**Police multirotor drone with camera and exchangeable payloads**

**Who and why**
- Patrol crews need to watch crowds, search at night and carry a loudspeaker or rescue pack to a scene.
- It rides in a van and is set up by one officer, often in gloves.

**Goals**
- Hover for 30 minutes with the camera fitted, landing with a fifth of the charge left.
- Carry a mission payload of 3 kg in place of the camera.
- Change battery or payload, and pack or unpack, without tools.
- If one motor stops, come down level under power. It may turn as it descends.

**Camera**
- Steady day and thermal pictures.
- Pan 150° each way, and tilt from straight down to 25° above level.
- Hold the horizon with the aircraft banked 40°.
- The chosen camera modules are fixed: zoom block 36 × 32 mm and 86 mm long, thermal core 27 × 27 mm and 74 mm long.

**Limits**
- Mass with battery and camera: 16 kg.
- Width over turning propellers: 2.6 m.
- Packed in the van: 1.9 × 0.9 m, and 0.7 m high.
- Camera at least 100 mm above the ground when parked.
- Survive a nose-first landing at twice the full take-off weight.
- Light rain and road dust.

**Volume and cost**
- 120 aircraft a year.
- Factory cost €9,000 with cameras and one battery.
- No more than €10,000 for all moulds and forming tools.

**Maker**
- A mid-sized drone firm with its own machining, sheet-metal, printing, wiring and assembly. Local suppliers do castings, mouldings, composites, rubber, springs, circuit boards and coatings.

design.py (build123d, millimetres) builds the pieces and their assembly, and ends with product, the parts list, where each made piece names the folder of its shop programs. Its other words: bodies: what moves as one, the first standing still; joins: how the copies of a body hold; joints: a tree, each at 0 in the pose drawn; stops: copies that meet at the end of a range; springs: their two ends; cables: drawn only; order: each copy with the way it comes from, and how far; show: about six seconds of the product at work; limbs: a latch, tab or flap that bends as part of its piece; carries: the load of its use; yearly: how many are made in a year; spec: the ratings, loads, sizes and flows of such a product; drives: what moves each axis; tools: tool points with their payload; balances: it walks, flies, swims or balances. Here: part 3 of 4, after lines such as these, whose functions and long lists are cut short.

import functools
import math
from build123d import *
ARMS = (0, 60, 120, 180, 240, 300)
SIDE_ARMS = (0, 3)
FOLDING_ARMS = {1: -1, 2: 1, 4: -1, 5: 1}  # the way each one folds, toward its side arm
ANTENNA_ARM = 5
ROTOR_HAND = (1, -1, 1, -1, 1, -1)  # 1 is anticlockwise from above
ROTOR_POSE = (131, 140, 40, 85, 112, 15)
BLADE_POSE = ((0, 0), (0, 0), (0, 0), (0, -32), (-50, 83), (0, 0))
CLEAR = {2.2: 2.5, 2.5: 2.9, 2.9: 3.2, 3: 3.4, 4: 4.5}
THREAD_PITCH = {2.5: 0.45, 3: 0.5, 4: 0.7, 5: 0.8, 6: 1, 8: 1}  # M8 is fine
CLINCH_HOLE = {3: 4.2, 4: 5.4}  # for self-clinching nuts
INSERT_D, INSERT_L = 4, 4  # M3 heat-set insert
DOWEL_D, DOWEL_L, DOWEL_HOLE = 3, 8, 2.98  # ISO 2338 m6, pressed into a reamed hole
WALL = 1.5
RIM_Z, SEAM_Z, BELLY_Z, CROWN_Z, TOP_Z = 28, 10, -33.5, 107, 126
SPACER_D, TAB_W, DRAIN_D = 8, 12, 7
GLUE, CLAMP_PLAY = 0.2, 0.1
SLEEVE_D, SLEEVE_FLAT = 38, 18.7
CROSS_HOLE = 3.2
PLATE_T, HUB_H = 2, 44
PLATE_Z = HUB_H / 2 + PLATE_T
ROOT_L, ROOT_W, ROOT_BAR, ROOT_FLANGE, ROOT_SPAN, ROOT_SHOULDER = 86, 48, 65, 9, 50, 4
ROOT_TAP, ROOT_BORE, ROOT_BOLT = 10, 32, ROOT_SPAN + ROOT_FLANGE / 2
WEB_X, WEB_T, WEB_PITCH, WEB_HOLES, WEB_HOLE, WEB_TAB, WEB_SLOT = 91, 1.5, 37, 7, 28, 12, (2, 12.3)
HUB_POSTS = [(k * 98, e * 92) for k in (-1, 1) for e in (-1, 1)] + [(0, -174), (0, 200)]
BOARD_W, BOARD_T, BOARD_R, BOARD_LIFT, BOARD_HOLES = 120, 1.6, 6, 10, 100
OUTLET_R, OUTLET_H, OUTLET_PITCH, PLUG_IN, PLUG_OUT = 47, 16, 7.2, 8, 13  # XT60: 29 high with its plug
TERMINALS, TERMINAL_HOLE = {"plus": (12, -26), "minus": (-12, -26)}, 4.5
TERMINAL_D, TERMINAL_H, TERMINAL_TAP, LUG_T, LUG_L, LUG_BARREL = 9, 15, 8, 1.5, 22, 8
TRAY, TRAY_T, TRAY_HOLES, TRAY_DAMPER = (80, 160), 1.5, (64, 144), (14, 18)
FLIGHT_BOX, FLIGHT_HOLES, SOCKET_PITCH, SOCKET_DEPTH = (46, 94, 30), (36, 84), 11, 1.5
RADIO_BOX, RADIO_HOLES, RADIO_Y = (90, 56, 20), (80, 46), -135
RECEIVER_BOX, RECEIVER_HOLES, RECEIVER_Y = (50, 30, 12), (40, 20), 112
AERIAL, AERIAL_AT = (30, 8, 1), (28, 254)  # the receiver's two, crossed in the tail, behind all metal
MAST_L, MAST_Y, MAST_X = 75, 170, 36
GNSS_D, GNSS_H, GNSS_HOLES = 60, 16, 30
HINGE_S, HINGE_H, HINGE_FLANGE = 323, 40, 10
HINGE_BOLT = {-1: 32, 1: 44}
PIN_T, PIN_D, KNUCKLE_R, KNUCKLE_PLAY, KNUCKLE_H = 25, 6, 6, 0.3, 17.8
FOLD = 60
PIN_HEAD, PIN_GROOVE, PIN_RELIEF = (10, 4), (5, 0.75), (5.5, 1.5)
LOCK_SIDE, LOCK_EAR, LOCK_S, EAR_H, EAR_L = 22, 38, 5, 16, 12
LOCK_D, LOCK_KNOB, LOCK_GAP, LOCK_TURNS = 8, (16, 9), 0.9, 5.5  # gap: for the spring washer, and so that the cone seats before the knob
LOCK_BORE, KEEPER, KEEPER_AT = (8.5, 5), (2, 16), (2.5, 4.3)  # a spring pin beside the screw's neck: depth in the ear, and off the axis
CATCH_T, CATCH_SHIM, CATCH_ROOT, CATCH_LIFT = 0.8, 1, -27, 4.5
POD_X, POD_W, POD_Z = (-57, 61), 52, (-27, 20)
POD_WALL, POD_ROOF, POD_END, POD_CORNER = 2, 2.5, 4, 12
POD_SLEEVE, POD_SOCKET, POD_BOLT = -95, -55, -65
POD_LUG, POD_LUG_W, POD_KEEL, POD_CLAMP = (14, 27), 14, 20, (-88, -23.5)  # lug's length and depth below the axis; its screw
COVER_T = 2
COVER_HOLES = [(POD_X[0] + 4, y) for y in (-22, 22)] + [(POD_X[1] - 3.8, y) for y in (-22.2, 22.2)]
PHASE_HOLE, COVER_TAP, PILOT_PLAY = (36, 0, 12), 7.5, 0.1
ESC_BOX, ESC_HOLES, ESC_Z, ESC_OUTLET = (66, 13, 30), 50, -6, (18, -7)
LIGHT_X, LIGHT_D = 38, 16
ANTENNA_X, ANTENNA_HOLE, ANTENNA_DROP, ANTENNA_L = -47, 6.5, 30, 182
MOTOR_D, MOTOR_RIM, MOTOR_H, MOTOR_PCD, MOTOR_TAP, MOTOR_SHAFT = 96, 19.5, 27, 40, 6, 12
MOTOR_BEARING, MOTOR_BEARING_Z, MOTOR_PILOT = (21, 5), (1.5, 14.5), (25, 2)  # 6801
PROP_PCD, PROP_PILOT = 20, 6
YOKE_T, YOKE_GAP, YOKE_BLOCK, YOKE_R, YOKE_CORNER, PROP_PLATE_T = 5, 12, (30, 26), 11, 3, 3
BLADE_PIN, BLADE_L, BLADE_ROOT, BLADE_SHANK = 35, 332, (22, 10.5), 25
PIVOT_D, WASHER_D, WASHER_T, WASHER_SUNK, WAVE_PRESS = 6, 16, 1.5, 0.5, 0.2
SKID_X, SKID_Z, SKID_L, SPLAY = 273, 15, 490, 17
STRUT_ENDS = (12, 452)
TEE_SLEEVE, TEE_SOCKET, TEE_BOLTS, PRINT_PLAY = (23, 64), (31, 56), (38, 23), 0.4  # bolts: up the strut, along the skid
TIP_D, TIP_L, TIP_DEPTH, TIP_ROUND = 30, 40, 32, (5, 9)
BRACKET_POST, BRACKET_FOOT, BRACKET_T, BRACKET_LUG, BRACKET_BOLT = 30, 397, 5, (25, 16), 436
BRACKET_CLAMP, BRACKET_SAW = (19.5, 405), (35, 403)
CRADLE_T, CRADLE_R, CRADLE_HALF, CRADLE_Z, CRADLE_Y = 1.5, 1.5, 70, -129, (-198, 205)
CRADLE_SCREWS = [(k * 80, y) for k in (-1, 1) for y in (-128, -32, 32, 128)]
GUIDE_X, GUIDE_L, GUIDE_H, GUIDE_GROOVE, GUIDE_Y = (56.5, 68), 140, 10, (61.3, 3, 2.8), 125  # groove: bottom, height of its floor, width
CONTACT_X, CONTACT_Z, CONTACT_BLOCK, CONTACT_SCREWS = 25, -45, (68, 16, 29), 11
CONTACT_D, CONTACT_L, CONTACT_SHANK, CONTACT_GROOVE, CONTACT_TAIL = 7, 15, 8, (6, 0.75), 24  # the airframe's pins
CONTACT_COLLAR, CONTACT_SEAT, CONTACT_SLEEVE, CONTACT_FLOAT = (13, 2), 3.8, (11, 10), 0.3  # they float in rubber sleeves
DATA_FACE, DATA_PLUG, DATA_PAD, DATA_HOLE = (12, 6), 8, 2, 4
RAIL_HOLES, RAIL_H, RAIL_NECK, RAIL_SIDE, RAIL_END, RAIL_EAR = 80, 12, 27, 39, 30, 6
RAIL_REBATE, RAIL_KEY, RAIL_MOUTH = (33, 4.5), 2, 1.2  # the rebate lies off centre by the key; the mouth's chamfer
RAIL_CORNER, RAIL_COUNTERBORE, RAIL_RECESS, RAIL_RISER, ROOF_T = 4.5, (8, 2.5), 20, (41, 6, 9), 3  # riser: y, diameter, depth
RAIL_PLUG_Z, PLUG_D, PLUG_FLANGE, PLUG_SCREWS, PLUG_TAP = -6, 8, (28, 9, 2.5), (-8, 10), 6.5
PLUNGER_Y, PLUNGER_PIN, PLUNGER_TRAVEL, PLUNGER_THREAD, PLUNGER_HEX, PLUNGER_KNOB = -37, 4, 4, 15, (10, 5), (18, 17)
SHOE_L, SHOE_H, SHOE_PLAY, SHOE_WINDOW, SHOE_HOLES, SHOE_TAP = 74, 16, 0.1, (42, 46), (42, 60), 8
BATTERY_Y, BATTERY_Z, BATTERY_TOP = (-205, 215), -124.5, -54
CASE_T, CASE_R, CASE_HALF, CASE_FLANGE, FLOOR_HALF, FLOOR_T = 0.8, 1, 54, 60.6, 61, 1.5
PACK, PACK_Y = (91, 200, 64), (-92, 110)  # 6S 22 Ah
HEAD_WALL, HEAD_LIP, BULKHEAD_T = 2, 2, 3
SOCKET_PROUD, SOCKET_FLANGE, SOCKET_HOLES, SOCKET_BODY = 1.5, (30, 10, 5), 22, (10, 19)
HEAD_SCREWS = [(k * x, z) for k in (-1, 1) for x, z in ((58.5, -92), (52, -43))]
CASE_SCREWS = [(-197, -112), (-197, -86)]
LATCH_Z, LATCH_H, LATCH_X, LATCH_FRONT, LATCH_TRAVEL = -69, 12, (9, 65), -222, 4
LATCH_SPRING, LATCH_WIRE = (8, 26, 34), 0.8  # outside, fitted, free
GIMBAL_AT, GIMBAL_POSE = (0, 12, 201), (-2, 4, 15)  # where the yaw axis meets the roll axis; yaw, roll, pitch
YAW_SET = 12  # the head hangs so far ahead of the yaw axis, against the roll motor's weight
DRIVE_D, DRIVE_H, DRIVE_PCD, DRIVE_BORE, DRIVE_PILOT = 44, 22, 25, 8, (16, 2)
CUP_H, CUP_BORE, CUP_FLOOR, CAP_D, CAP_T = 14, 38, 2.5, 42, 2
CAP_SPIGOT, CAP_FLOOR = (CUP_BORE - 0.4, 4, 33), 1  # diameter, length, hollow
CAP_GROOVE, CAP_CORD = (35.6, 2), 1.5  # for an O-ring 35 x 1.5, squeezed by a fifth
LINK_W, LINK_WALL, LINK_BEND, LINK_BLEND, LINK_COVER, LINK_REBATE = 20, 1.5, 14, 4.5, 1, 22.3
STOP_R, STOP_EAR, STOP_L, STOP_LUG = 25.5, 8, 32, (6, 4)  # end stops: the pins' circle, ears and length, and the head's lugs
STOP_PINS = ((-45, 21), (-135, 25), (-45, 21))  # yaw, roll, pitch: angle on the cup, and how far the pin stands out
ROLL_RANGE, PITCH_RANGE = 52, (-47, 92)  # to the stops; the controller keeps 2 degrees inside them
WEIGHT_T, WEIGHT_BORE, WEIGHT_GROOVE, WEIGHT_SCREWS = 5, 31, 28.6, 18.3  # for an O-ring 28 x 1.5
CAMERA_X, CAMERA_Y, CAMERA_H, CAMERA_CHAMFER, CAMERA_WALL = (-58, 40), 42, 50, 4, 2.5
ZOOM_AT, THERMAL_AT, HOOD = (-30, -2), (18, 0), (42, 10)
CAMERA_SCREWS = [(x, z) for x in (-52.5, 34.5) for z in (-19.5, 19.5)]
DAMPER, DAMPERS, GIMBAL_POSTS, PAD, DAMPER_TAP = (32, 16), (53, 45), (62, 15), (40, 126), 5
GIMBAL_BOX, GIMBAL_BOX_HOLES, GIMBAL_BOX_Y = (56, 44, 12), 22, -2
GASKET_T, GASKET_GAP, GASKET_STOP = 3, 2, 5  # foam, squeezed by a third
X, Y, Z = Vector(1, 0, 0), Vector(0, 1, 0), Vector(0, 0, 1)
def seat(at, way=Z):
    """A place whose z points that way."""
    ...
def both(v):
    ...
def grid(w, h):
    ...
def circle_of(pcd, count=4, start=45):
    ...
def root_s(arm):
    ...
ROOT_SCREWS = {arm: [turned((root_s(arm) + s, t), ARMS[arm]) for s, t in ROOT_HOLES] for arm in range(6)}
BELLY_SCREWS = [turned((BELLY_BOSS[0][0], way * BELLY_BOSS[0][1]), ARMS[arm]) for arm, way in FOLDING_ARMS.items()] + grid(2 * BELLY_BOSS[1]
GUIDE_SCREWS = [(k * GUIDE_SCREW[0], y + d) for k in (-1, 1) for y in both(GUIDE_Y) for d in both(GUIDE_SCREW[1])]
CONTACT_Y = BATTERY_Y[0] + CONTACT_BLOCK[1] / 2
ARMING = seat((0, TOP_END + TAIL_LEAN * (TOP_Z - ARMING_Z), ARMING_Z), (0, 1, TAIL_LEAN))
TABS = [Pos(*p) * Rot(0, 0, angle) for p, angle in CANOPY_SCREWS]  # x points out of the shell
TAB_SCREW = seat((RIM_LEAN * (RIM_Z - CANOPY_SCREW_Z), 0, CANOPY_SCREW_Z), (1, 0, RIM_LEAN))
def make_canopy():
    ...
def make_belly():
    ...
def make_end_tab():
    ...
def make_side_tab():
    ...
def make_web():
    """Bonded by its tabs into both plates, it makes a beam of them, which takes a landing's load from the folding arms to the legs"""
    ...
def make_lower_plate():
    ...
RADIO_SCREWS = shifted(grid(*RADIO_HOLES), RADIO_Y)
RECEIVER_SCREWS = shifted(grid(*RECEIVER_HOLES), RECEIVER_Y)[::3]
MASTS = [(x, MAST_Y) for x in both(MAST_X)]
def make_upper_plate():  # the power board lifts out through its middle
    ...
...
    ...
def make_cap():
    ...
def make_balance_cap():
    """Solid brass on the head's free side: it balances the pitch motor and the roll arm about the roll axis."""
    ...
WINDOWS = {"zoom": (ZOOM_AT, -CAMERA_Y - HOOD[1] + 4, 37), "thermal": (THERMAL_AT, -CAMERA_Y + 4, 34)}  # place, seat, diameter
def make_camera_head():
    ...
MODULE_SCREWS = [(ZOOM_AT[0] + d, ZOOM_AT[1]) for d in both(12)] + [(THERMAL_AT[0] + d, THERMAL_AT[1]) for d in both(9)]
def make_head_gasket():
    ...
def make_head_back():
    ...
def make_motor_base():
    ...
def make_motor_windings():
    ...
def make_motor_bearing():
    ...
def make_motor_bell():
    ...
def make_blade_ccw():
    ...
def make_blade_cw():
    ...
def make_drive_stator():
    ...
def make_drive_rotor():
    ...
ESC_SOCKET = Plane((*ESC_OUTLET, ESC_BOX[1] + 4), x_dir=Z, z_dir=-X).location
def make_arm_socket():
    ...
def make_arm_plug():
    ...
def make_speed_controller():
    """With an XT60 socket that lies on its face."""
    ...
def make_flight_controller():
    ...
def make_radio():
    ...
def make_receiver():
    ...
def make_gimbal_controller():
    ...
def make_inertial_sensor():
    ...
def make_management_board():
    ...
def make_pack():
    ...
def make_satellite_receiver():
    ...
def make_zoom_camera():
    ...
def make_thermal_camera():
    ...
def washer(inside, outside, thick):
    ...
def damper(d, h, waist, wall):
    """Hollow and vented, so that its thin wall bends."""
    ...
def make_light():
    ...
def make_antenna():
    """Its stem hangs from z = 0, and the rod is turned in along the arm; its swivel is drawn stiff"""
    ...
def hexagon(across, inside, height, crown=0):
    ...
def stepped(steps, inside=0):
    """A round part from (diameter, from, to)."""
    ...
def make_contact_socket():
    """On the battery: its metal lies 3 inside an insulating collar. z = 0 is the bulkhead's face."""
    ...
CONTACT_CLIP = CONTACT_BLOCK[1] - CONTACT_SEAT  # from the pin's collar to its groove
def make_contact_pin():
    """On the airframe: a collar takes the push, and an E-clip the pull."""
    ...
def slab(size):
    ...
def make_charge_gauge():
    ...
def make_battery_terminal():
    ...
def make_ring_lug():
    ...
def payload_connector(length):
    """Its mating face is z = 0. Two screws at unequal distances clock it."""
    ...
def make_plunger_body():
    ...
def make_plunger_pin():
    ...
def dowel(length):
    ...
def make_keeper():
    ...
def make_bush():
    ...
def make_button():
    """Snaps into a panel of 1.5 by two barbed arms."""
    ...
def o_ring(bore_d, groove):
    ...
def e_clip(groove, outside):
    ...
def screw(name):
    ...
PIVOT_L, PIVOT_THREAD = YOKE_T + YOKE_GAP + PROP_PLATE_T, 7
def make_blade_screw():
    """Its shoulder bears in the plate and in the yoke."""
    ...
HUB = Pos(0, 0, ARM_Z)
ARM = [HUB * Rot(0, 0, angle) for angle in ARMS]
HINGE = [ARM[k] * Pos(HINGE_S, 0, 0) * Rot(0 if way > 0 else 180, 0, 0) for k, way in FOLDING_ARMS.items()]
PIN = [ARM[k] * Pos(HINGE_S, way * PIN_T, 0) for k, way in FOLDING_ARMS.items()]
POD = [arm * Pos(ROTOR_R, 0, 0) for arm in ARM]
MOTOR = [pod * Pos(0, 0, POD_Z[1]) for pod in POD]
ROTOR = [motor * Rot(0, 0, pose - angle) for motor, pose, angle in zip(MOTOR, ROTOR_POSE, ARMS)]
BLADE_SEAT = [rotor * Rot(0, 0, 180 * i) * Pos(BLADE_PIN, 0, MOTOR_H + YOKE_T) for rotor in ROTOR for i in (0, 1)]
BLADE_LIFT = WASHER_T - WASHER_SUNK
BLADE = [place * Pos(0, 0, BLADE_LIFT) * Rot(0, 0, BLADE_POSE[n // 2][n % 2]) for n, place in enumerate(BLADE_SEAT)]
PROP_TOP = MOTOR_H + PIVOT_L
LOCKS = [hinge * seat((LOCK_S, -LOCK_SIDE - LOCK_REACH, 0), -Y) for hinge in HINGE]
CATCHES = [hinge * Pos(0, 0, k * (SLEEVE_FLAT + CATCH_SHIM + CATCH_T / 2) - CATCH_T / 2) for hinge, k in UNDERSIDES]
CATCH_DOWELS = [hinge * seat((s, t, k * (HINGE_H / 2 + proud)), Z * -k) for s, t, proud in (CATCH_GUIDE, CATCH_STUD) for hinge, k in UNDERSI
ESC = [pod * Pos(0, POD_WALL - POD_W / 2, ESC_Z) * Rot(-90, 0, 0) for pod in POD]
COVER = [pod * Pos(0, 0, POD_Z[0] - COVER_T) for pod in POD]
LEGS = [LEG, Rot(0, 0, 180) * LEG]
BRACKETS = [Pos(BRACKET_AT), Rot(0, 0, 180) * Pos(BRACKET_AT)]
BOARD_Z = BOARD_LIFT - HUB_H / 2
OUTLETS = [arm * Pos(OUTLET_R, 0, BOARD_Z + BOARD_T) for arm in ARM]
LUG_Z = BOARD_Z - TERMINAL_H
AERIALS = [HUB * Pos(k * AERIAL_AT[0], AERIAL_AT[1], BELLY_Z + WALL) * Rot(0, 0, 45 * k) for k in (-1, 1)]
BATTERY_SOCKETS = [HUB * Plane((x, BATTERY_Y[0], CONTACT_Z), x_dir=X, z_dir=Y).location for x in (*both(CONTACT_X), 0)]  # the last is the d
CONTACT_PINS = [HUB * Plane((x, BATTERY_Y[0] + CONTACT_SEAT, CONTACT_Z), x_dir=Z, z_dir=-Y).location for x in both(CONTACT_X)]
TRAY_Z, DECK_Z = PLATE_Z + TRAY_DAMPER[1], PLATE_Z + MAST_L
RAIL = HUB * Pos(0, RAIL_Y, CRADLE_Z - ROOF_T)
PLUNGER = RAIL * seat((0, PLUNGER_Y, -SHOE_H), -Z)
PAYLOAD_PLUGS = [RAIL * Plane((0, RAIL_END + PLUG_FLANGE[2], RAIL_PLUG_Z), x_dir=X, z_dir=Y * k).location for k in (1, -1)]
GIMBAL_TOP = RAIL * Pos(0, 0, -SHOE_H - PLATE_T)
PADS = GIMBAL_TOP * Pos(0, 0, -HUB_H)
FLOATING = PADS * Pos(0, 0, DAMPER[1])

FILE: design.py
YAW = Pos(GIMBAL_AT) * Rot(0, 0, GIMBAL_POSE[0]) * Pos(0, -YAW_SET, 0)
ROLL = YAW * Rot(0, GIMBAL_POSE[1], 0)
PITCH = ROLL * Rot(GIMBAL_POSE[2], 0, 0)
HEAD_BACK = PITCH * Plane.XZ.offset(-CAMERA_Y).location
YAW_LINK = YAW * Plane.YZ.location
CUPS = [place * cup.location for place, link in zip((YAW_LINK, ROLL), LINKS.values()) for cup in link_cups(link)[::-1]]  # from the yaw motor's to the pitch motor's
STATORS = [place * Rot(180, 0, 0) for place in (FLOATING, CUPS[1], CUPS[3])]
DRIVEN = [CUPS[0], CUPS[2], PITCH * seat((CAMERA_X[1], 0, 0), -X)]  # the faces that the gimbal's rotors carry
CAPS = [cup * Pos(0, 0, CUP_H) for cup in CUPS]
STOP_PIN_AT = [CUPS[i] * Pos(*on_stop_circle(angle), -out) for i, (angle, out) in zip((0, 1, 3), STOP_PINS)]
WEIGHT = PITCH * Plane((CAMERA_X[0], 0, 0), x_dir=Y, z_dir=-X).location
# Cross bolts: the middle of the hole, with z toward the head, and half the grip
HINGE_BOLTS = [(ARM[k] * Pos(HINGE_S + side * HINGE_BOLT[side], 0, 0), SLEEVE_FLAT) for side in (-1, 1) for k in FOLDING_ARMS]
POD_BOLTS = [(pod * seat((POD_BOLT, 0, 0), -Y), SLEEVE_FLAT) for pod in POD]
BRACKET_BOLTS = [(leg * seat((0, 0, BRACKET_BOLT), -Y), BRACKET_POST / 2) for leg in LEGS]
STRUT_BOLTS = [(leg * seat((0, 0, TEE_BOLTS[0]), -Y), TEE_SOCKET[0] / 2 - 0.5) for leg in LEGS]
SKID_BOLTS = [(leg * seat((0, TEE_BOLTS[1], 0), X), TEE_SLEEVE[0] / 2 + 0.5) for leg in LEGS]
ROOT_BOLTS = [(ARM[k] * seat((root_s(k) + ROOT_BOLT, 0, 0), Y * FOLDING_ARMS.get(k, 1)), ROOT_W / 2) for k in range(6)]
STOP_BOLTS = [(FLOATING * seat((*YAW_STOP, PLATE_T / 2), -Z), PLATE_T / 2)]
BOLTS = HINGE_BOLTS + POD_BOLTS + BRACKET_BOLTS + STRUT_BOLTS + SKID_BOLTS + ROOT_BOLTS + STOP_BOLTS
NUTS = [place * seat((0, 0, -grip - (CATCH_SHIM + CATCH_T) * (i < len(HINGE))), -Z) for i, (place, grip) in enumerate(BOLTS)]  # the first ones clamp the catches


def heads(bolts):
    return [place * Pos(0, 0, grip) for place, grip in bolts]


def at(place, points, z, way=Z):
    return [place * seat((x, y, z), way) for x, y in points]


# Screws: standard, and the place of each head. Those that go into tapped metal are set with medium thread locker, which is not drawn
SCREWS = {
    "Lower root screw": ("ISO7380 M4x10", [p for k in FOLDING_ARMS for p in at(HUB, ROOT_SCREWS[k], -PLATE_Z, -Z)]),
    "Upper root screw": ("ISO7380 M4x10", [p for k in range(6) for p in at(HUB, ROOT_SCREWS[k], PLATE_Z)]),
    "Leg screw": ("ISO7380 M4x16", [p for k in SIDE_ARMS for p in at(HUB, ROOT_SCREWS[k], -PLATE_Z - BRACKET_T, -Z)]),

    "Post screw": ("ISO7380 M3x8", at(HUB, HUB_POSTS, -PLATE_Z, -Z) + at(HUB, HUB_POSTS, PLATE_Z) + at(PADS, GIMBAL_POST_AT, -PLATE_T, -Z) + at(GIMBAL_TOP, GIMBAL_POST_AT, PLATE_T)),
    "Board screw": ("ISO7380 M3x6", at(HUB, grid(BOARD_HOLES, BOARD_HOLES), -PLATE_Z, -Z) + at(HUB, grid(BOARD_HOLES, BOARD_HOLES), BOARD_Z + BOARD_T)),
    "Block screw": ("TAPPING 2.9x13", at(HUB, [(x, CONTACT_Y) for x in both(CONTACT_SCREWS)], -HUB_H / 2)),
    "Guide screw": ("TAPPING 2.9x9.5", at(HUB, GUIDE_SCREWS, CRADLE_Z, -Z)),
    "Rail screw": ("ISO7380 M4x16", at(RAIL, grid(RAIL_HOLES, RAIL_HOLES), RAIL_COUNTERBORE[1] - RAIL_H, -Z)),
    "Connector screw": ("ISO10642 M3x8", [p for place in PAYLOAD_PLUGS for p in at(place, [(x, 0) for x in PLUG_SCREWS], 0, -Z)]),
    "Terminal screw": ("ISO7380 M5x8", at(HUB, TERMINALS.values(), LUG_Z - LUG_T, -Z)),
    "Cradle screw": ("ISO7380 M3x6", at(HUB, CRADLE_SCREWS, -PLATE_Z - CRADLE_T, -Z)),
    "Tray screw": ("ISO7380 M3x6", at(HUB, grid(*TRAY_HOLES), HUB_H / 2, -Z) + at(HUB, grid(*TRAY_HOLES), TRAY_Z + TRAY_T)),
    "Unit screw": ("ISO7380 M3x6", at(HUB, grid(*FLIGHT_HOLES), TRAY_Z, -Z) + at(HUB, [(x, MAST_Y) for x in both(GNSS_HOLES / 2)], DECK_Z, -Z)),
    "Radio screw": ("ISO7380 M3x25", at(HUB, RADIO_SCREWS, PLATE_Z + RADIO_BOX[2])),
    "Receiver screw": ("ISO7380 M3x16", at(HUB, RECEIVER_SCREWS, PLATE_Z + RECEIVER_BOX[2])),
    "Mast screw": ("ISO7380 M3x8", at(HUB, MASTS, HUB_H / 2, -Z) + at(HUB, MASTS, DECK_Z + TRAY_T)),
    "Belly screw": ("ISO7380 M3x16", at(HUB, BELLY_SCREWS, BELLY_Z, -Z)),
    "Canopy screw": ("ISO7380 M3x8", [HUB * tab * TAB_SCREW for tab in TABS]),
    "Hinge bolt": ("ISO4762 M3x45", heads(HINGE_BOLTS)),
    "Root bolt": ("ISO4762 M3x55", heads(ROOT_BOLTS)),
    "Pod bolt": ("ISO4762 M3x45", heads(POD_BOLTS)),
    "Pod clamp screw": ("ISO4762 M3x16", [pod * seat((POD_CLAMP[0], -POD_LUG_W / 2, POD_CLAMP[1]), -Y) for pod in POD]),
    "Motor screw": ("ISO7380 M4x8", [p for motor in MOTOR for p in at(motor, circle_of(MOTOR_PCD), -POD_ROOF, -Z)]),
    "Controller screw": ("ISO10642 M3x6", [pod * seat((x, -POD_W / 2, ESC_Z), -Y) for pod in POD for x in both(ESC_HOLES / 2)]),
    "Cover screw": ("ISO7045 M2.5x8", [p for cover in COVER for p in at(cover, COVER_HOLES, 0, -Z)]),
    "Propeller screw": ("ISO7380 M3x25", [p for rotor in ROTOR for p in at(rotor, circle_of(PROP_PCD), PROP_TOP)]),
    "Leg clamp screw": ("ISO4762 M4x25", [leg * seat((BRACKET_CLAMP[0], -BRACKET_POST / 2, BRACKET_CLAMP[1]), -Y) for leg in LEGS]),
    "Bracket bolt": ("ISO4762 M3x35", heads(BRACKET_BOLTS)),
    "Strut bolt": ("ISO4762 M3x35", heads(STRUT_BOLTS)),
    "Skid bolt": ("ISO4762 M3x30", heads(SKID_BOLTS)),
    "Shoe screw": ("ISO7380 M3x8", at(GIMBAL_TOP, SHOE_SCREWS, 0, -Z)),
    "Box screw": ("ISO7380 M3x6", at(GIMBAL_TOP, BOX_SCREWS, PLATE_T)),
    "Damper screw": ("ISO7380 M3x6", at(PADS, DAMPER_AT, -PLATE_T, -Z) + at(FLOATING, DAMPER_AT, PLATE_T)),
    "Stop screw": ("ISO4762 M3x8", heads(STOP_BOLTS)),
    "Stator screw": ("ISO7045 M2.5x6", [p for place, t in zip(STATORS, (PLATE_T, CUP_FLOOR, CUP_FLOOR)) for p in at(place, circle_of(DRIVE_PCD), -t, -Z)]),
    "Rotor screw": ("ISO7045 M2.5x6", [p for place in DRIVEN for p in at(place, circle_of(DRIVE_PCD), CUP_FLOOR)]),
    "Camera screw": ("ISO7045 M2.5x6", at(HEAD_BACK, MODULE_SCREWS, 0, -Z)),
    "Back screw": ("TAPPING 2.2x9.5", at(HEAD_BACK, CAMERA_SCREWS, 0, -Z)),
    "Balance screw": ("TAPPING 2.2x13", at(WEIGHT, [(x, 0) for x in both(WEIGHT_SCREWS)], WEIGHT_T)),
    "Socket screw": ("ISO10642 M3x8", [HUB * seat((x, BATTERY_Y[0], CONTACT_Z), Y) for x in SOCKET_SCREWS]),
    "Bulkhead screw": ("TAPPING 2.9x9.5", [HUB * seat((x, BATTERY_Y[0], z), Y) for x, z in HEAD_SCREWS]),
    "Case screw": ("TAPPING 2.9x9.5", [HUB * seat((k * (CASE_HALF + CASE_T), y, z), X * k) for k in (-1, 1) for y, z in CASE_SCREWS]),
}


def each(places, part):
    return [place * part for place in places]


def screws(name):
    return each(SCREWS[name][1], screw(SCREWS[name][0]))


if __name__ == "__main__":
    along = Plane.YZ.location
    tip, posts = make_skid_tip(), [HUB * Pos(x, y, -HUB_H / 2) for x, y in HUB_POSTS] + at(PADS, GIMBAL_POST_AT, 0)
    tips = {k: [seat((x, k * (SKID_L / 2 - TIP_DEPTH), SKID_Z), Y * k) for x in both(SKID_X)] for k in (-1, 1)}
    assembly = Compound(children=[
        HUB * Pos(0, 0, -PLATE_Z) * make_lower_plate(),  # Lower plate-1
        HUB * Pos(0, 0, HUB_H / 2) * make_upper_plate(),  # Upper plate-1
        *each([HUB * Plane.YZ.offset(x - WEB_T / 2).location for x in both(WEB_X)], make_web()),  # Web
        HUB * make_canopy(),  # Canopy-1
        HUB * make_belly(),  # Belly-1
        *each([HUB * tab for tab in TABS[:2]], make_end_tab()),  # End tab
        *each([HUB * tab for tab in TABS[2:]], make_side_tab()),  # Side tab
        *each(at(HUB, BELLY_SCREWS, BELLY_Z + WALL), washer(CLEAR[3], SPACER_D, -PLATE_Z - BELLY_Z - WALL)),  # Belly spacer
        *each([ARM[k] * Pos(root_s(k), 0, 0) * along for k in range(6)], make_arm_root()),  # Arm root
        *each(posts, make_post()),  # Post
        *each(at(HUB, CRADLE_SCREWS + BELLY_SCREWS, -HUB_H / 2) + at(HUB, RADIO_SCREWS + RECEIVER_SCREWS, HUB_H / 2, -Z), stepped([(6.3, 0, 1.5), (CLINCH_HOLE[3], -0.9, 0)], 3)),  # Clinch nut
        *each(at(HUB, RAIL_SCREWS, CRADLE_Z + CRADLE_T), stepped([(7.9, 0, 2), (CLINCH_HOLE[4], -0.9, 0)], 4)),  # Rail nut
        *each([HUB * tab * TAB_SCREW * Pos(0, 0, -WALL - 0.1) for tab in TABS], stepped([(INSERT_D, -INSERT_L, 0)], 3)),  # Insert
        *each(at(HUB, grid(BOARD_HOLES, BOARD_HOLES), -HUB_H / 2), hexagon(5.5, 3, BOARD_LIFT)),  # Standoff
        HUB * Pos(0, 0, BOARD_Z) * make_power_board(),  # Power board-1
        *each(OUTLETS, make_arm_socket()),  # Arm socket
        *each([place * Pos(0, 0, OUTLET_H) for place in OUTLETS + [esc * ESC_SOCKET for esc in ESC]], make_arm_plug()),  # Arm plug
        *each(at(HUB, TERMINALS.values(), BOARD_Z), make_battery_terminal()),  # Battery terminal
        *each([HUB * Pos(x, y, LUG_Z) for x, y in TERMINALS.values()], make_ring_lug()),  # Ring lug
        *each(at(HUB, grid(*TRAY_HOLES), PLATE_Z), damper(*TRAY_DAMPER, 9, 0.8)),  # Tray damper
        HUB * Pos(0, 0, TRAY_Z) * make_tray(),  # Tray-1
        HUB * Pos(0, 0, TRAY_Z + TRAY_T) * make_flight_controller(),  # Flight controller-1
        HUB * Pos(0, RADIO_Y, PLATE_Z) * Rot(0, 0, 180) * make_radio(),  # Radio-1
        HUB * Pos(0, RECEIVER_Y, PLATE_Z) * make_receiver(),  # Receiver-1
        *each(AERIALS, slab(AERIAL)),  # Receiver antenna
        *each(at(HUB, MASTS, PLATE_Z), make_mast()),  # Mast
        HUB * Pos(0, MAST_Y, DECK_Z) * make_satellite_deck(),  # Satellite deck-1
        HUB * Pos(0, MAST_Y, DECK_Z + TRAY_T) * make_satellite_receiver(),  # Satellite receiver-1
        *each([HUB * ARMING, HUB * BATTERY_BUTTON], make_button()),  # Button
        *each([ARM[k] * Pos(SIDE_TUBE[0], 0, 0) for k in SIDE_ARMS], make_side_tube()),  # Side tube
        *each([ARM[k] * Pos(STUB_TUBE[0], 0, 0) for k in FOLDING_ARMS], make_stub_tube()),  # Stub tube
        *each([ARM[k] * Pos(OUTER_TUBE[0], 0, 0) for k in FOLDING_ARMS], make_outer_tube()),  # Outer tube
        *each(HINGE, make_inner_hinge()),  # Inner hinge
        *each(HINGE, make_outer_hinge()),  # Outer hinge
        *each([pin * seat((0, 0, k * KNUCKLE_H / 2), Z * k) for pin in PIN for k in (1, -1)], make_bush()),  # Bush
        *each([pin * Pos(0, 0, HINGE_H / 2) for pin in PIN], make_hinge_pin()),  # Hinge pin
        *each([pin * Pos(0, 0, HINGE_H / 2 - PIN_CLIP - PIN_GROOVE[1] + 0.025) * Rot(0, 0, 180) for pin in PIN], e_clip(PIN_GROOVE[0], 11)),  # E-clip
        *each(LOCKS, make_lock_screw()),  # Lock screw
        *each([lock * Pos(0, 0, -0.5) for lock in LOCKS], washer(8.4, 16, 0.5)),  # Lock washer
        *each([hinge * Plane(KEEPER_HOLE, x_dir=-Z, z_dir=X).location for hinge in HINGE], make_keeper()),  # Keeper
        *each(CATCHES, make_catch()),  # Catch
        *each([nut * Pos(0, 0, -CATCH_SHIM - CATCH_T) for nut in NUTS[:len(HINGE)]], washer(CROSS_HOLE, 9, CATCH_SHIM)),  # Catch washer
        *each(CATCH_DOWELS, dowel(DOWEL_L)),  # Catch dowel
        *each(POD, make_pod()),  # Pod
        *each([cover for k, cover in enumerate(COVER) if k != ANTENNA_ARM], make_pod_cover()),  # Pod cover
        COVER[ANTENNA_ARM] * make_antenna_cover(),  # Antenna cover-1
        COVER[ANTENNA_ARM] * Pos(ANTENNA_X, 0, 0) * make_antenna(),  # Antenna-1
        COVER[ANTENNA_ARM] * Pos(ANTENNA_X, 0, COVER_T) * hexagon(8, 6.35, 2),  # Antenna nut-1
        *each([cover * Pos(LIGHT_X, 0, COVER_T) for cover in COVER], make_light()),  # Light
        *each(ESC, make_speed_controller()),  # Speed controller
        *each([motor * Pos(*PHASE_HOLE[:2], 0) for motor in MOTOR], stepped([(15, 0, 1), (PHASE_HOLE[2], -POD_ROOF, 0), (15, -POD_ROOF - 1, -POD_ROOF)], 9)),  # Grommet
        *each(MOTOR, make_motor_base()),  # Motor base
        *each(MOTOR, make_motor_windings()),  # Motor windings
        *each([motor * Pos(0, 0, z) for motor in MOTOR for z in MOTOR_BEARING_Z], make_motor_bearing()),  # Motor bearing
        *each(ROTOR, make_motor_bell()),  # Motor bell
        *each([rotor * Pos(0, 0, MOTOR_H) for rotor in ROTOR], make_propeller_yoke()),  # Propeller yoke
        *each([rotor * Pos(0, 0, PROP_TOP - PROP_PLATE_T) for rotor in ROTOR], make_propeller_plate()),  # Propeller plate
        *each([place for n, place in enumerate(BLADE) if ROTOR_HAND[n // 2] > 0], make_blade_ccw()),  # Blade CCW
        *each([place for n, place in enumerate(BLADE) if ROTOR_HAND[n // 2] < 0], make_blade_cw()),  # Blade CW
        *each([place * Pos(0, 0, -WASHER_SUNK) for place in BLADE_SEAT], washer(6.2, WASHER_D, WASHER_T)),  # Blade washer
        *each([place * Pos(0, 0, BLADE_LIFT + BLADE_ROOT[1] - WAVE_PRESS) for place in BLADE_SEAT], washer(6.4, 12, YOKE_GAP - BLADE_LIFT - BLADE_ROOT[1] + WAVE_PRESS)),  # Wave washer
        *each([place * Pos(0, 0, YOKE_GAP + PROP_PLATE_T) for place in BLADE_SEAT], make_blade_screw()),  # Blade screw
        *each([place * seat((0, 0, -YOKE_T), -Z) for place in BLADE_SEAT], hexagon(8, 5, 4.7, 6.2)),  # Blade nut
        *each(BRACKETS, make_leg_bracket()),  # Leg bracket
        *each([leg * Pos(0, 0, STRUT_ENDS[0]) * Rot(0, -90, 0) for leg in LEGS], make_strut()),  # Strut
        *each(LEGS, make_tee()),  # Tee
        *each([leg * Pos(0, -SKID_L / 2, 0) * Rot(0, 0, 90) for leg in LEGS], make_skid()),  # Skid
        *each(tips[-1], tip),  # Front tip
        *each(tips[1], tip),  # Rear tip
        HUB * make_cradle(),  # Cradle-1
        HUB * make_lead_duct(),  # Lead duct-1
        *each([HUB * Rot(0, 0, turn) * Pos(0, y, CRADLE_Z + CRADLE_T) for turn in (0, 180) for y in both(GUIDE_Y)], make_battery_guide()),  # Battery guide
        HUB * Pos(0, CONTACT_Y, -PLATE_Z) * make_contact_block(),  # Contact block-1
        *each(BATTERY_SOCKETS[:2], make_contact_socket()),  # Contact socket
        *each(CONTACT_PINS, make_contact_pin()),  # Contact pin
        *each([pin * Pos(0, 0, -CONTACT_SLEEVE[1]) for pin in CONTACT_PINS], washer(CONTACT_SHANK, *CONTACT_SLEEVE)),  # Contact sleeve
        *each([pin * Pos(0, 0, 0.025 - CONTACT_CLIP - CONTACT_GROOVE[1]) for pin in CONTACT_PINS], e_clip(CONTACT_GROOVE[0], 12)),  # Contact clip
        BATTERY_SOCKETS[2] * slab((*DATA_FACE, DATA_PLUG)),  # Data plug-1
        BATTERY_SOCKETS[2] * Pos(0, 0, -DATA_PAD) * slab((*DATA_FACE, DATA_PAD)),  # Data pad-1
        HUB * GAUGE_SEAT * make_charge_gauge(),  # Charge gauge-1
        HUB * make_battery_case(),  # Battery case-1
        HUB * Pos(0, 0, BATTERY_Z) * make_battery_floor(),  # Battery floor-1
        HUB * make_battery_head(),  # Battery head-1
        HUB * make_battery_bulkhead(),  # Battery bulkhead-1
        HUB * Pos(0, 0, LATCH_Z) * make_right_latch(),  # Right latch-1
        HUB * Pos(0, 0, LATCH_Z) * make_left_latch(),  # Left latch-1
        HUB * seat((-LATCH_SPRING[1] / 2, SPRING_Y, LATCH_Z), X) * make_latch_spring(),  # Latch spring-1
        *each([HUB * Pos(0, y, CASE_Z) for y in PACK_Y], make_pack()),  # Pack
        HUB * Pos(PACK[0] / 2, PACK_Y[0], CASE_Z + PACK[2] / 2) * Rot(0, 90, 0) * make_management_board(),  # Management board-1
        RAIL * make_rail_roof(),  # Rail roof-1
        RAIL * make_payload_rail(),  # Payload rail-1
        RAIL * Pos(0, SHOE_Y, 0) * make_payload_shoe(),  # Payload shoe-1
        PAYLOAD_PLUGS[0] * payload_connector(4),  # Payload socket-1
        PAYLOAD_PLUGS[1] * payload_connector(8),  # Payload plug-1
        PLUNGER * make_plunger_body(),  # Plunger body-1
        PLUNGER * make_plunger_pin(),  # Plunger pin-1
        GIMBAL_TOP * make_gimbal_top(),  # Gimbal top-1
        GIMBAL_TOP * Pos(0, GIMBAL_BOX_Y, 0) * Rot(180, 0, 0) * make_gimbal_controller(),  # Gimbal controller-1
        *each([PADS * Rot(0, 0, turn) * Pos(DAMPERS[0], 0, -PLATE_T) for turn in (0, 180)], make_damper_pad()),  # Damper pad
        *each(at(PADS, DAMPER_AT, 0), damper(*DAMPER, 24, 1.2)),  # Gimbal damper
        FLOATING * make_floating_plate(),  # Floating plate-1
        FLOATING * Pos(0, DRIVE_PCD / 2, 0) * stepped([(LEAD_HOLE - GLUE, 0, PLATE_T), (7, PLATE_T, PLATE_T + 1)], 3.5),  # Lead liner-1
        *each(STATORS, make_drive_stator()),  # Gimbal stator
        *each([place * Pos(0, 0, -DRIVE_H) for place in DRIVEN], make_drive_rotor()),  # Gimbal rotor
        YAW_LINK * make_yaw_arm(),  # Yaw arm-1
        YAW_LINK * Pos(0, 0, LINK_W / 2 - LINK_COVER) * make_yaw_cover(),  # Yaw cover-1
        ROLL * make_roll_arm(),  # Roll arm-1
        ROLL * Pos(0, 0, LINK_W / 2 - LINK_COVER) * make_roll_cover(),  # Roll cover-1
        *each(STOP_PIN_AT, dowel(STOP_L)),  # Stop pin
        PITCH * make_camera_head(),  # Camera head-1
        HEAD_BACK * Pos(0, 0, PLATE_T - (GASKET_T - GASKET_GAP) / 2) * make_head_gasket(),  # Head gasket-1
        HEAD_BACK * make_head_back(),  # Head back-1
        *each(CAPS, make_cap()),  # Cap
        *each([cap * Pos(0, 0, -CAP_SPIGOT[1] / 2) for cap in CAPS], o_ring(CUP_BORE, CAP_GROOVE[0])),  # Cap seal
        WEIGHT * make_balance_cap(),  # Balance cap-1
        WEIGHT * Pos(0, 0, -CAP_SPIGOT[1] / 2) * o_ring(WEIGHT_BORE, WEIGHT_GROOVE),  # Balance seal-1
        HEAD_BACK * Pos(*ZOOM_AT, PLATE_T) * make_zoom_camera(),  # Zoom camera-1
        HEAD_BACK * Pos(*THERMAL_AT, PLATE_T) * make_thermal_camera(),  # Thermal camera-1
        HEAD_BACK * Pos(-4, 0, PLATE_T) * make_inertial_sensor(),  # Inertial sensor-1
        HEAD_BACK * Pos(*ZOOM_AT, CAMERA_Y - WINDOWS["zoom"][1]) * washer(0, WINDOWS["zoom"][2], 2),  # Zoom window-1
        HEAD_BACK * Pos(*THERMAL_AT, CAMERA_Y - WINDOWS["thermal"][1]) * washer(0, WINDOWS["thermal"][2], 2),  # Thermal window-1
        *each(NUTS, hexagon(5.5, 3, 2.4, 4)),  # Nut
        *screws("Lower root screw"),  # Lower root screw
        *screws("Upper root screw"),  # Upper root screw
        *screws("Leg screw"),  # Leg screw
        *screws("Post screw"),  # Post screw
        *screws("Board screw"),  # Board screw
        *screws("Block screw"),  # Block screw
        *screws("Guide screw"),  # Guide screw
        *screws("Rail screw"),  # Rail screw
        *screws("Connector screw"),  # Connector screw
        *screws("Terminal screw"),  # Terminal screw
        *screws("Cradle screw"),  # Cradle screw
        *screws("Tray screw"),  # Tray screw
        *screws("Unit screw"),  # Unit screw
        *screws("Radio screw"),  # Radio screw
        *screws("Receiver screw"),  # Receiver screw
        *screws("Mast screw"),  # Mast screw
        *screws("Belly screw"),  # Belly screw
        *screws("Canopy screw"),  # Canopy screw
        *screws("Hinge bolt"),  # Hinge bolt
        *screws("Root bolt"),  # Root bolt
        *screws("Pod bolt"),  # Pod bolt
        *screws("Pod clamp screw"),  # Pod clamp screw
        *screws("Motor screw"),  # Motor screw
        *screws("Controller screw"),  # Controller screw
        *screws("Cover screw"),  # Cover screw
        *screws("Propeller screw"),  # Propeller screw
        *screws("Leg clamp screw"),  # Leg clamp screw
        *screws("Bracket bolt"),  # Bracket bolt
        *screws("Strut bolt"),  # Strut bolt
        *screws("Skid bolt"),  # Skid bolt
        *screws("Shoe screw"),  # Shoe screw
        *screws("Box screw"),  # Box screw
        *screws("Damper screw"),  # Damper screw
        *screws("Stop screw"),  # Stop screw
        *screws("Stator screw"),  # Stator screw
        *screws("Rotor screw"),  # Rotor screw
        *screws("Camera screw"),  # Camera screw
        *screws("Back screw"),  # Back screw
        *screws("Balance screw"),  # Balance screw
        *screws("Socket screw"),  # Socket screw
        *screws("Bulkhead screw"),  # Bulkhead screw
        *screws("Case screw"),  # Case screw
    ])


def copies(name, first, count=1):
    """Names of copies, counting from 0."""
    return [f"{name}-{first + i + 1}" for i in range(count)]


def one(name, k):
    return f"{name}-{k + 1}"


def every(name):
    return copies(name, 0, len(SCREWS[name][1]))


def point(place, *p):
    return [round(v, 3) for v in (place * Pos(*p or (0, 0, 0))).position]


def way(place, *v):
    return [round(c, 5) for c in ((place * Pos(*v)).position - place.position).normalized()]


def made(name, material, finish, **more):
    return {name: {"folder": name.lower().replace(" ", "_"), "material": material, "finish": finish, **more}}


def bought(name, what, finish, grams, material, *threads, **more):
    return {name: {"bought": what, "finish": finish, "grams": grams, "material": material, **({"threads": sum(threads, [])} if threads else {}), **more}}


def holes(points, d, start, end, male=False):
    return [{"male": male, "d": d, "pitch": THREAD_PITCH.get(d, 0.706), "from": [x, y, start], "to": [x, y, end]} for x, y in points]


AL, AL7, SHEET, NYLON, STAINLESS = "aluminium 6061-T6", "aluminium 7075-T6", "aluminium 5052-H32", "PA12", "stainless steel 303"
BLACK, GREY, DARK, DYED = "black anodised", "#5a6166 paint", "#2c3236 paint", "black plastic"
CENTRE = [(0, 0)]
ROTOR_MOTOR = "brushless outrunner motor 8510, 100 KV, 44.4 V, 24 A peak, two 6801 bearings"
GIMBAL_MOTOR = "gimbal motor 44 x 22, 12 V, 0.1 N m rated and 0.2 peak, hollow shaft, with bearings, encoder and driver"
ANTENNA = "swivel rod antenna 2.4 GHz, SMA bulkhead"
CONTACT = "anti-spark battery contact 7 mm, 150 A, "
INDEX_PLUNGER = "index plunger M8x1, pin 4, travel 4, no rest position"
PIECES = {}

for entry in [
    made("Canopy", "ABS", GREY),
    made("Belly", "ABS", DARK),
    made("Camera head", NYLON, DARK),
    made("Balance cap", "brass C360", DARK),
    made("Battery head", NYLON, "#464d52 paint"),
    *(made(name, NYLON, DYED) for name in ("Battery bulkhead", "Right latch", "Left latch", "Contact block", "Lead duct", "Tee", "End tab", "Side tab")),
    *(made(name, AL, BLACK) for name in ("Lower plate", "Upper plate", "Web", "Arm root", "Post", "Mast", "Tray", "Satellite deck", "Side tube", "Stub tube", "Outer tube", "Pod", "Propeller plate", "Leg bracket",
                                         "Rail roof", "Payload rail", "Gimbal top", "Damper pad", "Floating plate", "Yaw arm", "Roll arm", "Yaw cover", "Roll cover", "Head back", "Cap")),
    *(made(name, AL7, BLACK) for name in ("Outer hinge", "Propeller yoke", "Strut", "Skid")),
    made("Inner hinge", AL7, BLACK, threads=[{"male": False, "d": LOCK_D, "pitch": THREAD_PITCH[LOCK_D], "from": [LOCK_S, LOCK_BORE[1] - LOCK_EAR, 0], "to": [LOCK_S, -LOCK_SIDE - KNUCKLE_PLAY, 0]}]),
    made("Payload shoe", AL, BLACK, threads=holes([(0, PLUNGER_Y - SHOE_Y)], LOCK_D, -SHOE_H, -SHOE_PLAY)),
    made("Lock screw", STAINLESS, "stainless steel", threads=holes(CENTRE, LOCK_D, -LOCK_THREAD[0], -LOCK_THREAD[1], True)),
    made("Catch", "stainless spring steel 301", "stainless steel", flexible=True),
    made("Hinge pin", "stainless steel 420", "stainless steel"),
    made("Head gasket", "foam", "black rubber"),
    *(made(name, "PC", DYED) for name in ("Pod cover", "Antenna cover")),
    made("Cradle", SHEET, BLACK),
    *(made(name, SHEET, "#7b8186 paint") for name in ("Battery case", "Battery floor")),
    made("Battery guide", "acetal (POM)", DYED),
    made("Latch spring", "stainless steel 304", "stainless steel"),
    made("Front tip", "rubber EPDM", "#c0281e rubber", folder="skid_tip"),
    made("Rear tip", "rubber EPDM", "black rubber", folder="skid_tip"),
    made("Power board", "FR4", "green"),
    bought("Motor base", ROTOR_MOTOR, BLACK, 55, "aluminium 7075", holes(circle_of(MOTOR_PCD), 4, 0, MOTOR_TAP)),
    bought("Motor windings", ROTOR_MOTOR, "copper", 140, "copper on silicon steel"),
    bought("Motor bearing", ROTOR_MOTOR, "steel", 6, "bearing steel"),
    bought("Motor bell", ROTOR_MOTOR, BLACK, 110, "aluminium and steel", holes(circle_of(PROP_PCD), 3, MOTOR_H, MOTOR_H - 6)),
    bought("Blade CCW", "carbon folding propeller blade 29 x 9.5, anticlockwise", "#4b4f52 plastic", 42, "carbon fibre"),
    bought("Blade CW", "carbon folding propeller blade 29 x 9.5, clockwise", "#4b4f52 plastic", 42, "carbon fibre"),
    bought("Blade screw", "low-head shoulder screw 6 x 20, M5, stainless", "stainless steel", 6.7, "stainless steel 304", holes(CENTRE, 5, -PIVOT_L, -PIVOT_L - PIVOT_THREAD, True)),
    bought("Blade washer", "ptfe washer 6.2 x 16 x 1.5", "white plastic", 0.55, "PTFE"),
    bought("Wave washer", "wave spring washer 6.4 x 12, strip 0.2, free height 1.3, 40 N at 0.5", "stainless steel", 0.15, "stainless spring steel 301", flexible=True),  # drawn flat, and into the blade that it presses
    bought("Grommet", "rubber grommet, hole 12, bore 9, panel 2.5", "black rubber", 0.5, "rubber EPDM"),
    bought("Lead liner", "nylon cable bush, hole 5, bore 3.5, panel 2", DYED, 0.1, "PA6"),
    bought("Speed controller", "brushless speed controller 40 A, 52 V, phase current limit set to 23 A, with XT60 socket and 12 V light output", BLACK, 55, "aluminium", holes([(x, 0) for x in both(ESC_HOLES / 2)], 3, 0, 6)),
    bought("Light", "LED navigation light 12 V 0.5 W", "clear", 4, "PC"),
    bought("Antenna", ANTENNA, DYED, 22, "TPE", holes(CENTRE, 6.35, 0, 9, True)),
    bought("Antenna nut", ANTENNA, "brass", 0.5, "brass", holes(CENTRE, 6.35, 0, 2)),
    bought("Bush", "flanged plain bush 6 x 8 x 8, flange 12, plastic", "dark grey plastic", 0.35, "filled pa6 with solid lubricant"),
    bought("Standoff", "brass board spacer M3, 10 long, tapped through", "brass", 1.7, "brass", holes(CENTRE, 3, 0, BOARD_LIFT / 2), holes(CENTRE, 3, BOARD_LIFT, BOARD_LIFT / 2)),
    bought("Belly spacer", "nylon spacer 3.4 x 8 x 8", DYED, 0.3, "PA6"),
    bought("Arm socket", "XT60 board socket, 60 A", "yellow plastic", 3.5, "PA6 and brass"),
    bought("Arm plug", "XT60 cable plug, 60 A", "yellow plastic", 3.5, "PA6 and brass"),
    bought("Battery terminal", "solder-in screw terminal M5, 150 A", "tin", 7, "brass", holes(CENTRE, 5, -TERMINAL_H, TERMINAL_TAP - TERMINAL_H)),
    bought("Ring lug", "sleeved copper ring lug 10 mm2, M5", "tin", 4, "copper"),
    bought("Catch washer", "plain washer 3.2 x 9 x 1, stainless", "stainless steel", 0.45, "stainless steel 304"),
    bought("Keeper", "slotted spring pin ISO 8752 2 x 16, heavy duty, 2.82 kN", "blackened steel", 0.24, "spring steel"),
    bought("Plunger body", INDEX_PLUNGER, "zinc steel", 6, "zinc steel", holes(CENTRE, LOCK_D, -1, -PLUNGER_THREAD, True)),
    bought("Plunger pin", INDEX_PLUNGER, "black", 6, "steel pin, blackened, with a pa6 knob"),
    # On its dampers the tray swings at 16 Hz and the gimbal at 14; the rotors hover at 35 Hz, and their blades pass at 70
    bought("Tray damper", "hollow silicone damper 14 x 18, 0.3 N/mm, two tapped holes M3", "black rubber", 1.8, "silicone", holes(CENTRE, 3, 0, DAMPER_TAP), holes(CENTRE, 3, TRAY_DAMPER[1], TRAY_DAMPER[1] - DAMPER_TAP)),
    bought("Gimbal damper", "hollow silicone damper 32 x 16, 1.6 N/mm, two tapped holes M3", "black rubber", 5, "silicone", holes(CENTRE, 3, 0, DAMPER_TAP), holes(CENTRE, 3, DAMPER[1], DAMPER[1] - DAMPER_TAP)),
    bought("Flight controller", "flight controller 5 V 3 W, two inertial units and barometer", "dark grey plastic", 75, "ABS", holes(grid(*FLIGHT_HOLES), 3, 0, 6)),
    bought("Radio", "video and data radio 12 V 6 W", "aluminium", 110, "aluminium"),
    bought("Receiver", "control receiver 5 V 0.5 W", DYED, 18, "ABS"),
    bought("Receiver antenna", "printed antenna 2.4 GHz, 30 x 8, self-adhesive, with coaxial lead", DYED, 1, "FR4"),
    bought("Satellite receiver", "satellite receiver with compass 5 V 0.6 W", DYED, 45, "ABS", holes([(x, 0) for x in both(GNSS_HOLES / 2)], 3, 0, 6)),
    bought("Button", "snap-in push button 12 mm, momentary, 0.1 A", DYED, 4, "PC"),
    bought("Pack", "lithium polymer pack 6S 22.2 V 22 Ah, with protection leads and thermistor", "#1c5fb0 plastic", 2450, "lithium polymer"),
    bought("Management board", "battery protection and management module 12S 150 A, with fuse, switch, thermistor and seat inputs, and CAN", "aluminium", 60, "aluminium"),
    bought("Contact pin", CONTACT + "male, with collar and clip groove", "gold", 14, "brass"),
    bought("Contact socket", CONTACT + "female, in a flanged insulator", DYED, 8, "PA6 and brass", holes([(x, 0) for x in both(SOCKET_HOLES / 2)], 3, -BULKHEAD_T, -BULKHEAD_T - SOCKET_FLANGE[2])),
    bought("Contact sleeve", "rubber sleeve 8 x 11 x 10", "black rubber", 0.6, "rubber CR"),
    bought("Data plug", "spring-pin block, 4 poles, 1 A", "gold", 1, "PA6 and brass"),
    bought("Data pad", "contact pad for spring pins, 4 poles, 1 A", "gold", 0.4, "PA6 and brass"),
    bought("Charge gauge", "self-adhesive charge gauge, four LEDs, 5 V 0.1 W", DYED, 0.2, "PC"),
    bought("Payload socket", "flanged spring-pin socket, 8 poles of 3 A", DYED, 2, "PA6 and brass"),
    bought("Payload plug", "flanged spring-pin plug, 8 poles of 3 A", DYED, 2.5, "PA6 and brass"),
    bought("Gimbal controller", "gimbal controller and video encoder 12 V 3 W", BLACK, 35, "aluminium", holes([(x, 0) for x in both(GIMBAL_BOX_HOLES / 2)], 3, 0, 6)),
    bought("Gimbal stator", GIMBAL_MOTOR, BLACK, 48, "aluminium and copper", holes(circle_of(DRIVE_PCD), 2.5, 0, 5)),
    bought("Gimbal rotor", GIMBAL_MOTOR, BLACK, 36, "aluminium and steel", holes(circle_of(DRIVE_PCD), 2.5, DRIVE_H, DRIVE_H - 5)),
    bought("Zoom camera", "zoom block camera 10x, 12 V 2.5 W", DYED, 115, "aluminium and glass", holes([(x, 0) for x in both(12)], 2.5, 0, 5)),
    bought("Thermal camera", "thermal camera core 640 x 512 with 19 mm lens, 12 V 1.5 W", BLACK, 75, "aluminium", holes([(x, 0) for x in both(9)], 2.5, 0, 5)),
    bought("Inertial sensor", "inertial sensor module 5 V 0.1 W", DYED, 2, "FR4"),
    bought("Zoom window", "coated glass window 37 x 2", "#14181c glass", 5.4, "glass"),
    bought("Thermal window", "germanium window 34 x 2", "#2a2018 glass", 9.7, "germanium"),
    {"Clinch nut": {"bought": "CLINCH M3"}, "Insert": {"bought": "INSERT M3x4"}, "E-clip": {"bought": "DIN6799 5"}, "Nut": {"bought": "ISO10511 M3"}},
    {"Rail nut": {"bought": "CLINCH M4"}, "Blade nut": {"bought": "ISO7040 M5"}, "Lock washer": {"bought": "DIN137 M8"}, "Cap seal": {"bought": "ORING 35x1.5"}},
    {"Balance seal": {"bought": "ORING 28x1.5"}, "Contact clip": {"bought": "DIN6799 6"}, "Catch dowel": {"bought": "ISO2338 3x8"}, "Stop pin": {"bought": "ISO2338 3x32"}},
    {name: {"bought": standard, "finish": "blackened steel"} for name, (standard, places) in SCREWS.items()},
]:
    PIECES.update(entry)

FOLDS, TAB_NAMES = list(FOLDING_ARMS), copies("End tab", 0, 2) + copies("Side tab", 0, 4)
NUT_OF = {"hinge": 0, "pod": len(HINGE_BOLTS), "leg": len(HINGE_BOLTS + POD_BOLTS), "root": len(BOLTS) - len(ROOT_BOLTS + STOP_BOLTS), "stop": len(BOLTS) - 1}


def blade_name(n):
    return one("Blade CCW" if ROTOR_HAND[n // 2] > 0 else "Blade CW", n // 4 * 2 + n % 2)


def cover_name(k):
    return "Antenna cover-1" if k == ANTENNA_ARM else one("Pod cover", k)


def tube_name(k):
    return one("Side tube", SIDE_ARMS.index(k)) if k in SIDE_ARMS else one("Outer tube", FOLDS.index(k))


def arm_body(k):
    return "frame" if k in SIDE_ARMS else f"arm {k + 1}"


def motor_unit(k):
    return [one("Motor base", k), one("Motor windings", k), *copies("Motor bearing", 2 * k, 2), one("Motor bell", k)]


BODIES, JOINTS, STOPS, DRIVES, JOINS, LIMBS = {"frame": []}, [], [], [], [], []

# Folding arms: the lock screw wedges each one open, and the catch backs it. To fold, the propellers are set along the arms, the screw is backed out and the catch is lifted
for j, k in enumerate(FOLDS):
    fold, lock, catch, side = f"fold {k + 1}", f"lock {k + 1}", f"catch {k + 1}", SIDE_ARMS[1 < k < 5]
    BODIES[arm_body(k)] = [one("Outer hinge", j), *copies("Bush", 2 * j, 2), tube_name(k), one("Hinge bolt", 4 + j), one("Nut", 4 + j), one("Nut", NUT_OF["pod"] + k), cover_name(k), *motor_unit(k)[:-1],
                           *(one(name, k) for name in ("Pod", "Pod bolt", "Pod clamp screw", "Grommet", "Light", "Speed controller")), *copies("Motor screw", 4 * k, 4), *copies("Cover screw", 4 * k, 4),
                           *copies("Controller screw", 2 * k, 2), one("Arm plug", 6 + k), one("Catch dowel", 4 + j), *(["Antenna-1", "Antenna nut-1"] if k == ANTENNA_ARM else [])]
    BODIES[lock] = [one("Lock screw", j), one("Lock washer", j)]
    LIMBS += [{"name": catch, "of": one("Catch", j), "box": [[CATCH_ROOT, -HINGE_H, -CATCH_T], [HINGE_H, 2 * HINGE_H, 2 * CATCH_T]], "at": point(CATCHES[j], CATCH_ROOT, 0, CATCH_T / 2), "axis": way(ARM[k], 0, 1, 0), "range": [0, CATCH_LIFT]}]
    first = {lock: 360 * LOCK_TURNS, catch: CATCH_LIFT}
    for n in (k, side):
        first.update({f"blade {2 * n + i + 1}": -BLADE_POSE[n][i] for i in (0, 1) if BLADE_POSE[n][i]})
        first[f"rotor {n + 1}"] = (ARMS[n] - ROTOR_POSE[n] + 90) % 180 - 90
    JOINTS += [{"name": lock, "type": "screw", "on": "frame", "moves": lock, "at": point(HINGE[j], LOCK_S, -LOCK_EAR, 0), "axis": way(HINGE[j], 0, -1, 0), "pitch": THREAD_PITCH[LOCK_D], "range": [0, 360 * LOCK_TURNS]},
               {"name": fold, "type": "hinge", "on": "frame", "moves": arm_body(k), "at": point(PIN[j]), "axis": [0, 0, FOLDING_ARMS[k]], "range": [0, FOLD], "after": first, "holds_by": [one("Lock screw", j), one("Outer hinge", j)]}]
    STOPS += [{"joint": fold, "at": end, "between": [one("Outer hinge", j), one("Inner hinge", j)]} for end in (0, FOLD)]
    STOPS += [{"joint": lock, "at": end, "between": [one("Lock screw", j), one(other, j)]} for end, other in ((0, "Outer hinge"), (360 * LOCK_TURNS, "Keeper"))]
    JOINS += [[one("Stub tube", j), one("Arm root", k), "glue"], [one("Stub tube", j), one("Inner hinge", j), "glue"], [tube_name(k), one("Outer hinge", j), "glue"],
              *([bush, one("Outer hinge", j), "press"] for bush in copies("Bush", 2 * j, 2)),
              [one("Keeper", j), one("Inner hinge", j), "press"], [one("Catch dowel", j), one("Inner hinge", j), "press"], [one("Catch dowel", 4 + j), one("Outer hinge", j), "press"]]

# Rotors, and their blades, which fold until the shank meets a corner of the yoke's block
CORNER = Vector(YOKE_BLOCK[0] / 2 - YOKE_CORNER - BLADE_PIN, YOKE_BLOCK[1] / 2 - YOKE_CORNER)
BLADE_FOLD = round(math.degrees(math.atan2(CORNER.Y, CORNER.X) - math.asin((BLADE_ROOT[0] / 2 + YOKE_CORNER) / CORNER.length)), 1)
for k in range(6):
    rotor = f"rotor {k + 1}"
    BODIES[rotor] = [*(one(name, k) for name in ("Motor bell", "Propeller yoke", "Propeller plate")), *copies("Propeller screw", 4 * k, 4),
                     *(c for name in ("Blade screw", "Blade nut", "Blade washer", "Wave washer") for c in copies(name, 2 * k, 2))]
    JOINTS += [{"name": rotor, "type": "hinge", "on": arm_body(k), "moves": rotor, "at": point(MOTOR[k]), "axis": [0, 0, 1]}]
    DRIVES += [{"joint": rotor, "by": [one("Motor windings", k), one("Motor bell", k)], "rated": 1.5, "peak": 2.2, "speed": 3400 * 6, "brake": False}]
    JOINS += [[tube_name(k), one("Pod", k), "clamp"], [one("Light", k), cover_name(k), "glue"]]
    JOINS += [[one("Arm socket", k), "Power board-1", "solder"]]
    JOINS += [[one("Arm plug", k), one("Arm socket", k), "press"], [one("Arm plug", 6 + k), one("Speed controller", k), "press"]]
    JOINS += [[tube_name(k), one("Arm root", k), "glue"]] * (k in SIDE_ARMS)
    for i in (0, 1):
        n, pose, other = 2 * k + i, BLADE_POSE[k][i], BLADE_POSE[k][1 - i]
        name, ends = f"blade {n + 1}", [-BLADE_FOLD - pose, BLADE_FOLD - pose]
        BODIES[name] = [blade_name(n)]
        JOINTS += [{"name": name, "type": "hinge", "on": rotor, "moves": name, "at": point(BLADE[n]), "axis": [0, 0, 1], "range": ends, "holds_by": [one("Wave washer", n), blade_name(n)],
                    **({"after": {f"blade {2 * k + 2 - i}": -other}} if other else {})}]
        STOPS += [{"joint": name, "at": end, "between": [blade_name(n), one("Propeller yoke", k)]} for end in ends]

# Payload: pull the plunger's knob down, and the gimbal slides off forward
BODIES["payload"] = ["Payload shoe-1", "Payload plug-1", "Plunger body-1", "Gimbal top-1", "Gimbal controller-1", "Floating plate-1", "Lead liner-1", "Gimbal stator-1", "Stop screw-1", one("Nut", NUT_OF["stop"]),
                     *copies("Damper pad", 0, 2), *copies("Gimbal damper", 0, 4), *copies("Post", 6, 4), *copies("Post screw", 12, 8), *copies("Connector screw", 2, 2), *every("Shoe screw"), *every("Box screw"),
                     *every("Damper screw"), *copies("Stator screw", 0, 4)]
BODIES["payload lock"] = ["Plunger pin-1"]
JOINTS += [{"name": "payload", "type": "slide", "on": "frame", "moves": "payload", "at": point(RAIL, 0, SHOE_Y, -RAIL_REBATE[1]), "axis": [0, -1, 0], "range": [0, 90], "comes_out": True,
            "after": {"payload lock": PLUNGER_TRAVEL}, "holds_by": ["Plunger pin-1", "Rail roof-1"]},
           {"name": "payload lock", "type": "slide", "on": "payload", "moves": "payload lock", "at": point(PLUNGER), "axis": [0, 0, -1], "range": [0, PLUNGER_TRAVEL]}]
STOPS += [{"joint": "payload", "at": 0, "between": ["Payload shoe-1", "Payload rail-1"]}]

# Gimbal: each axis ends at a stop pin, so that its leads cannot be wound up
BODIES["yaw"] = ["Gimbal rotor-1", "Yaw arm-1", "Yaw cover-1", "Gimbal stator-2", "Cap-1", "Cap-2", "Stop pin-1", "Stop pin-2", *copies("Cap seal", 0, 2), *copies("Rotor screw", 0, 4), *copies("Stator screw", 4, 4)]
BODIES["roll"] = ["Gimbal rotor-2", "Roll arm-1", "Roll cover-1", "Gimbal stator-3", "Cap-3", "Cap-4", "Stop pin-3", *copies("Cap seal", 2, 2), *copies("Rotor screw", 4, 4), *copies("Stator screw", 8, 4)]
BODIES["pitch"] = ["Gimbal rotor-3", "Camera head-1", "Head gasket-1", "Head back-1", "Balance cap-1", "Balance seal-1", "Zoom camera-1", "Thermal camera-1", "Inertial sensor-1", "Zoom window-1", "Thermal window-1",
                   *copies("Rotor screw", 8, 4), *every("Camera screw"), *every("Back screw"), *every("Balance screw")]
for i, (name, on, axis, ends, stop) in enumerate((("yaw", "payload", [0, 0, 1], both(YAW_RANGE), "Stop screw-1"), ("roll", "yaw", way(YAW, 0, 1, 0), both(ROLL_RANGE), "Roll arm-1"),
                                                  ("pitch", "roll", way(ROLL, 1, 0, 0), PITCH_RANGE, "Camera head-1"))):
    JOINTS += [{"name": name, "type": "hinge", "on": on, "moves": name, "at": point(STATORS[i]), "axis": axis, "range": [end - GIMBAL_POSE[i] for end in ends]}]
    STOPS += [{"joint": name, "at": end - GIMBAL_POSE[i], "between": [one("Stop pin", i), stop]} for end in ends]
    DRIVES += [{"joint": name, "by": [one("Gimbal stator", i), one("Gimbal rotor", i)], "rated": 0.1, "peak": 0.2, "speed": 180, "brake": False}]
    JOINS += [[one("Stop pin", i), "Roll arm-1" if name == "pitch" else "Yaw arm-1", "press"]]

# Battery: pinch the grips, and pull it out of the nose
BODIES["battery"] = ["Battery case-1", "Battery floor-1", "Battery head-1", "Battery bulkhead-1", "Latch spring-1", "Pack-1", "Pack-2", "Management board-1", "Contact socket-1", "Contact socket-2", "Button-2",
                     "Data pad-1", "Charge gauge-1", *every("Socket screw"), *every("Bulkhead screw"), *every("Case screw")]
JOINTS += [{"name": "battery", "type": "slide", "on": "frame", "moves": "battery", "at": point(HUB, 0, 0, BATTERY_Z), "axis": [0, -1, 0], "range": [0, 450], "comes_out": True,
            "after": {"right latch": LATCH_TRAVEL, "left latch": LATCH_TRAVEL}, "holds_by": ["Right latch-1", "Cradle-1"]}]
STOPS += [{"joint": "battery", "at": 0, "between": ["Battery bulkhead-1", "Contact block-1"]}]
for name, k in (("right latch", 1), ("left latch", -1)):
    BODIES[name] = [name.capitalize() + "-1"]
    JOINTS += [{"name": name, "type": "slide", "on": "battery", "moves": name, "at": point(HUB, k * 45, SPRING_Y, LATCH_Z), "axis": [-k, 0, 0], "range": [0, LATCH_TRAVEL]}]
    STOPS += [{"joint": name, "at": end, "between": [*BODIES[name], "Battery head-1"]} for end in (0, LATCH_TRAVEL)]

for sheet, nuts in (("Lower plate-1", copies("Clinch nut", 0, 16)), ("Upper plate-1", copies("Clinch nut", 16, 6)), ("Cradle-1", copies("Rail nut", 0, 4))):
    JOINS += [[nut, sheet, "press"] for nut in nuts]  # their knurls clinch the sheet
JOINS += [[one("Insert", i), tab, "press"] for i, tab in enumerate(TAB_NAMES)]  # knurled, and melted in
for i, cup in enumerate(["Yaw arm-1"] * 2 + ["Roll arm-1"] * 2):
    JOINS += [[one("Cap seal", i), other, "press"] for other in (one("Cap", i), cup)]  # the squeezed ring holds the cap, which pries off
JOINS += [["Button-1", "Canopy-1", "snap"], ["Button-2", "Battery head-1", "snap"]]
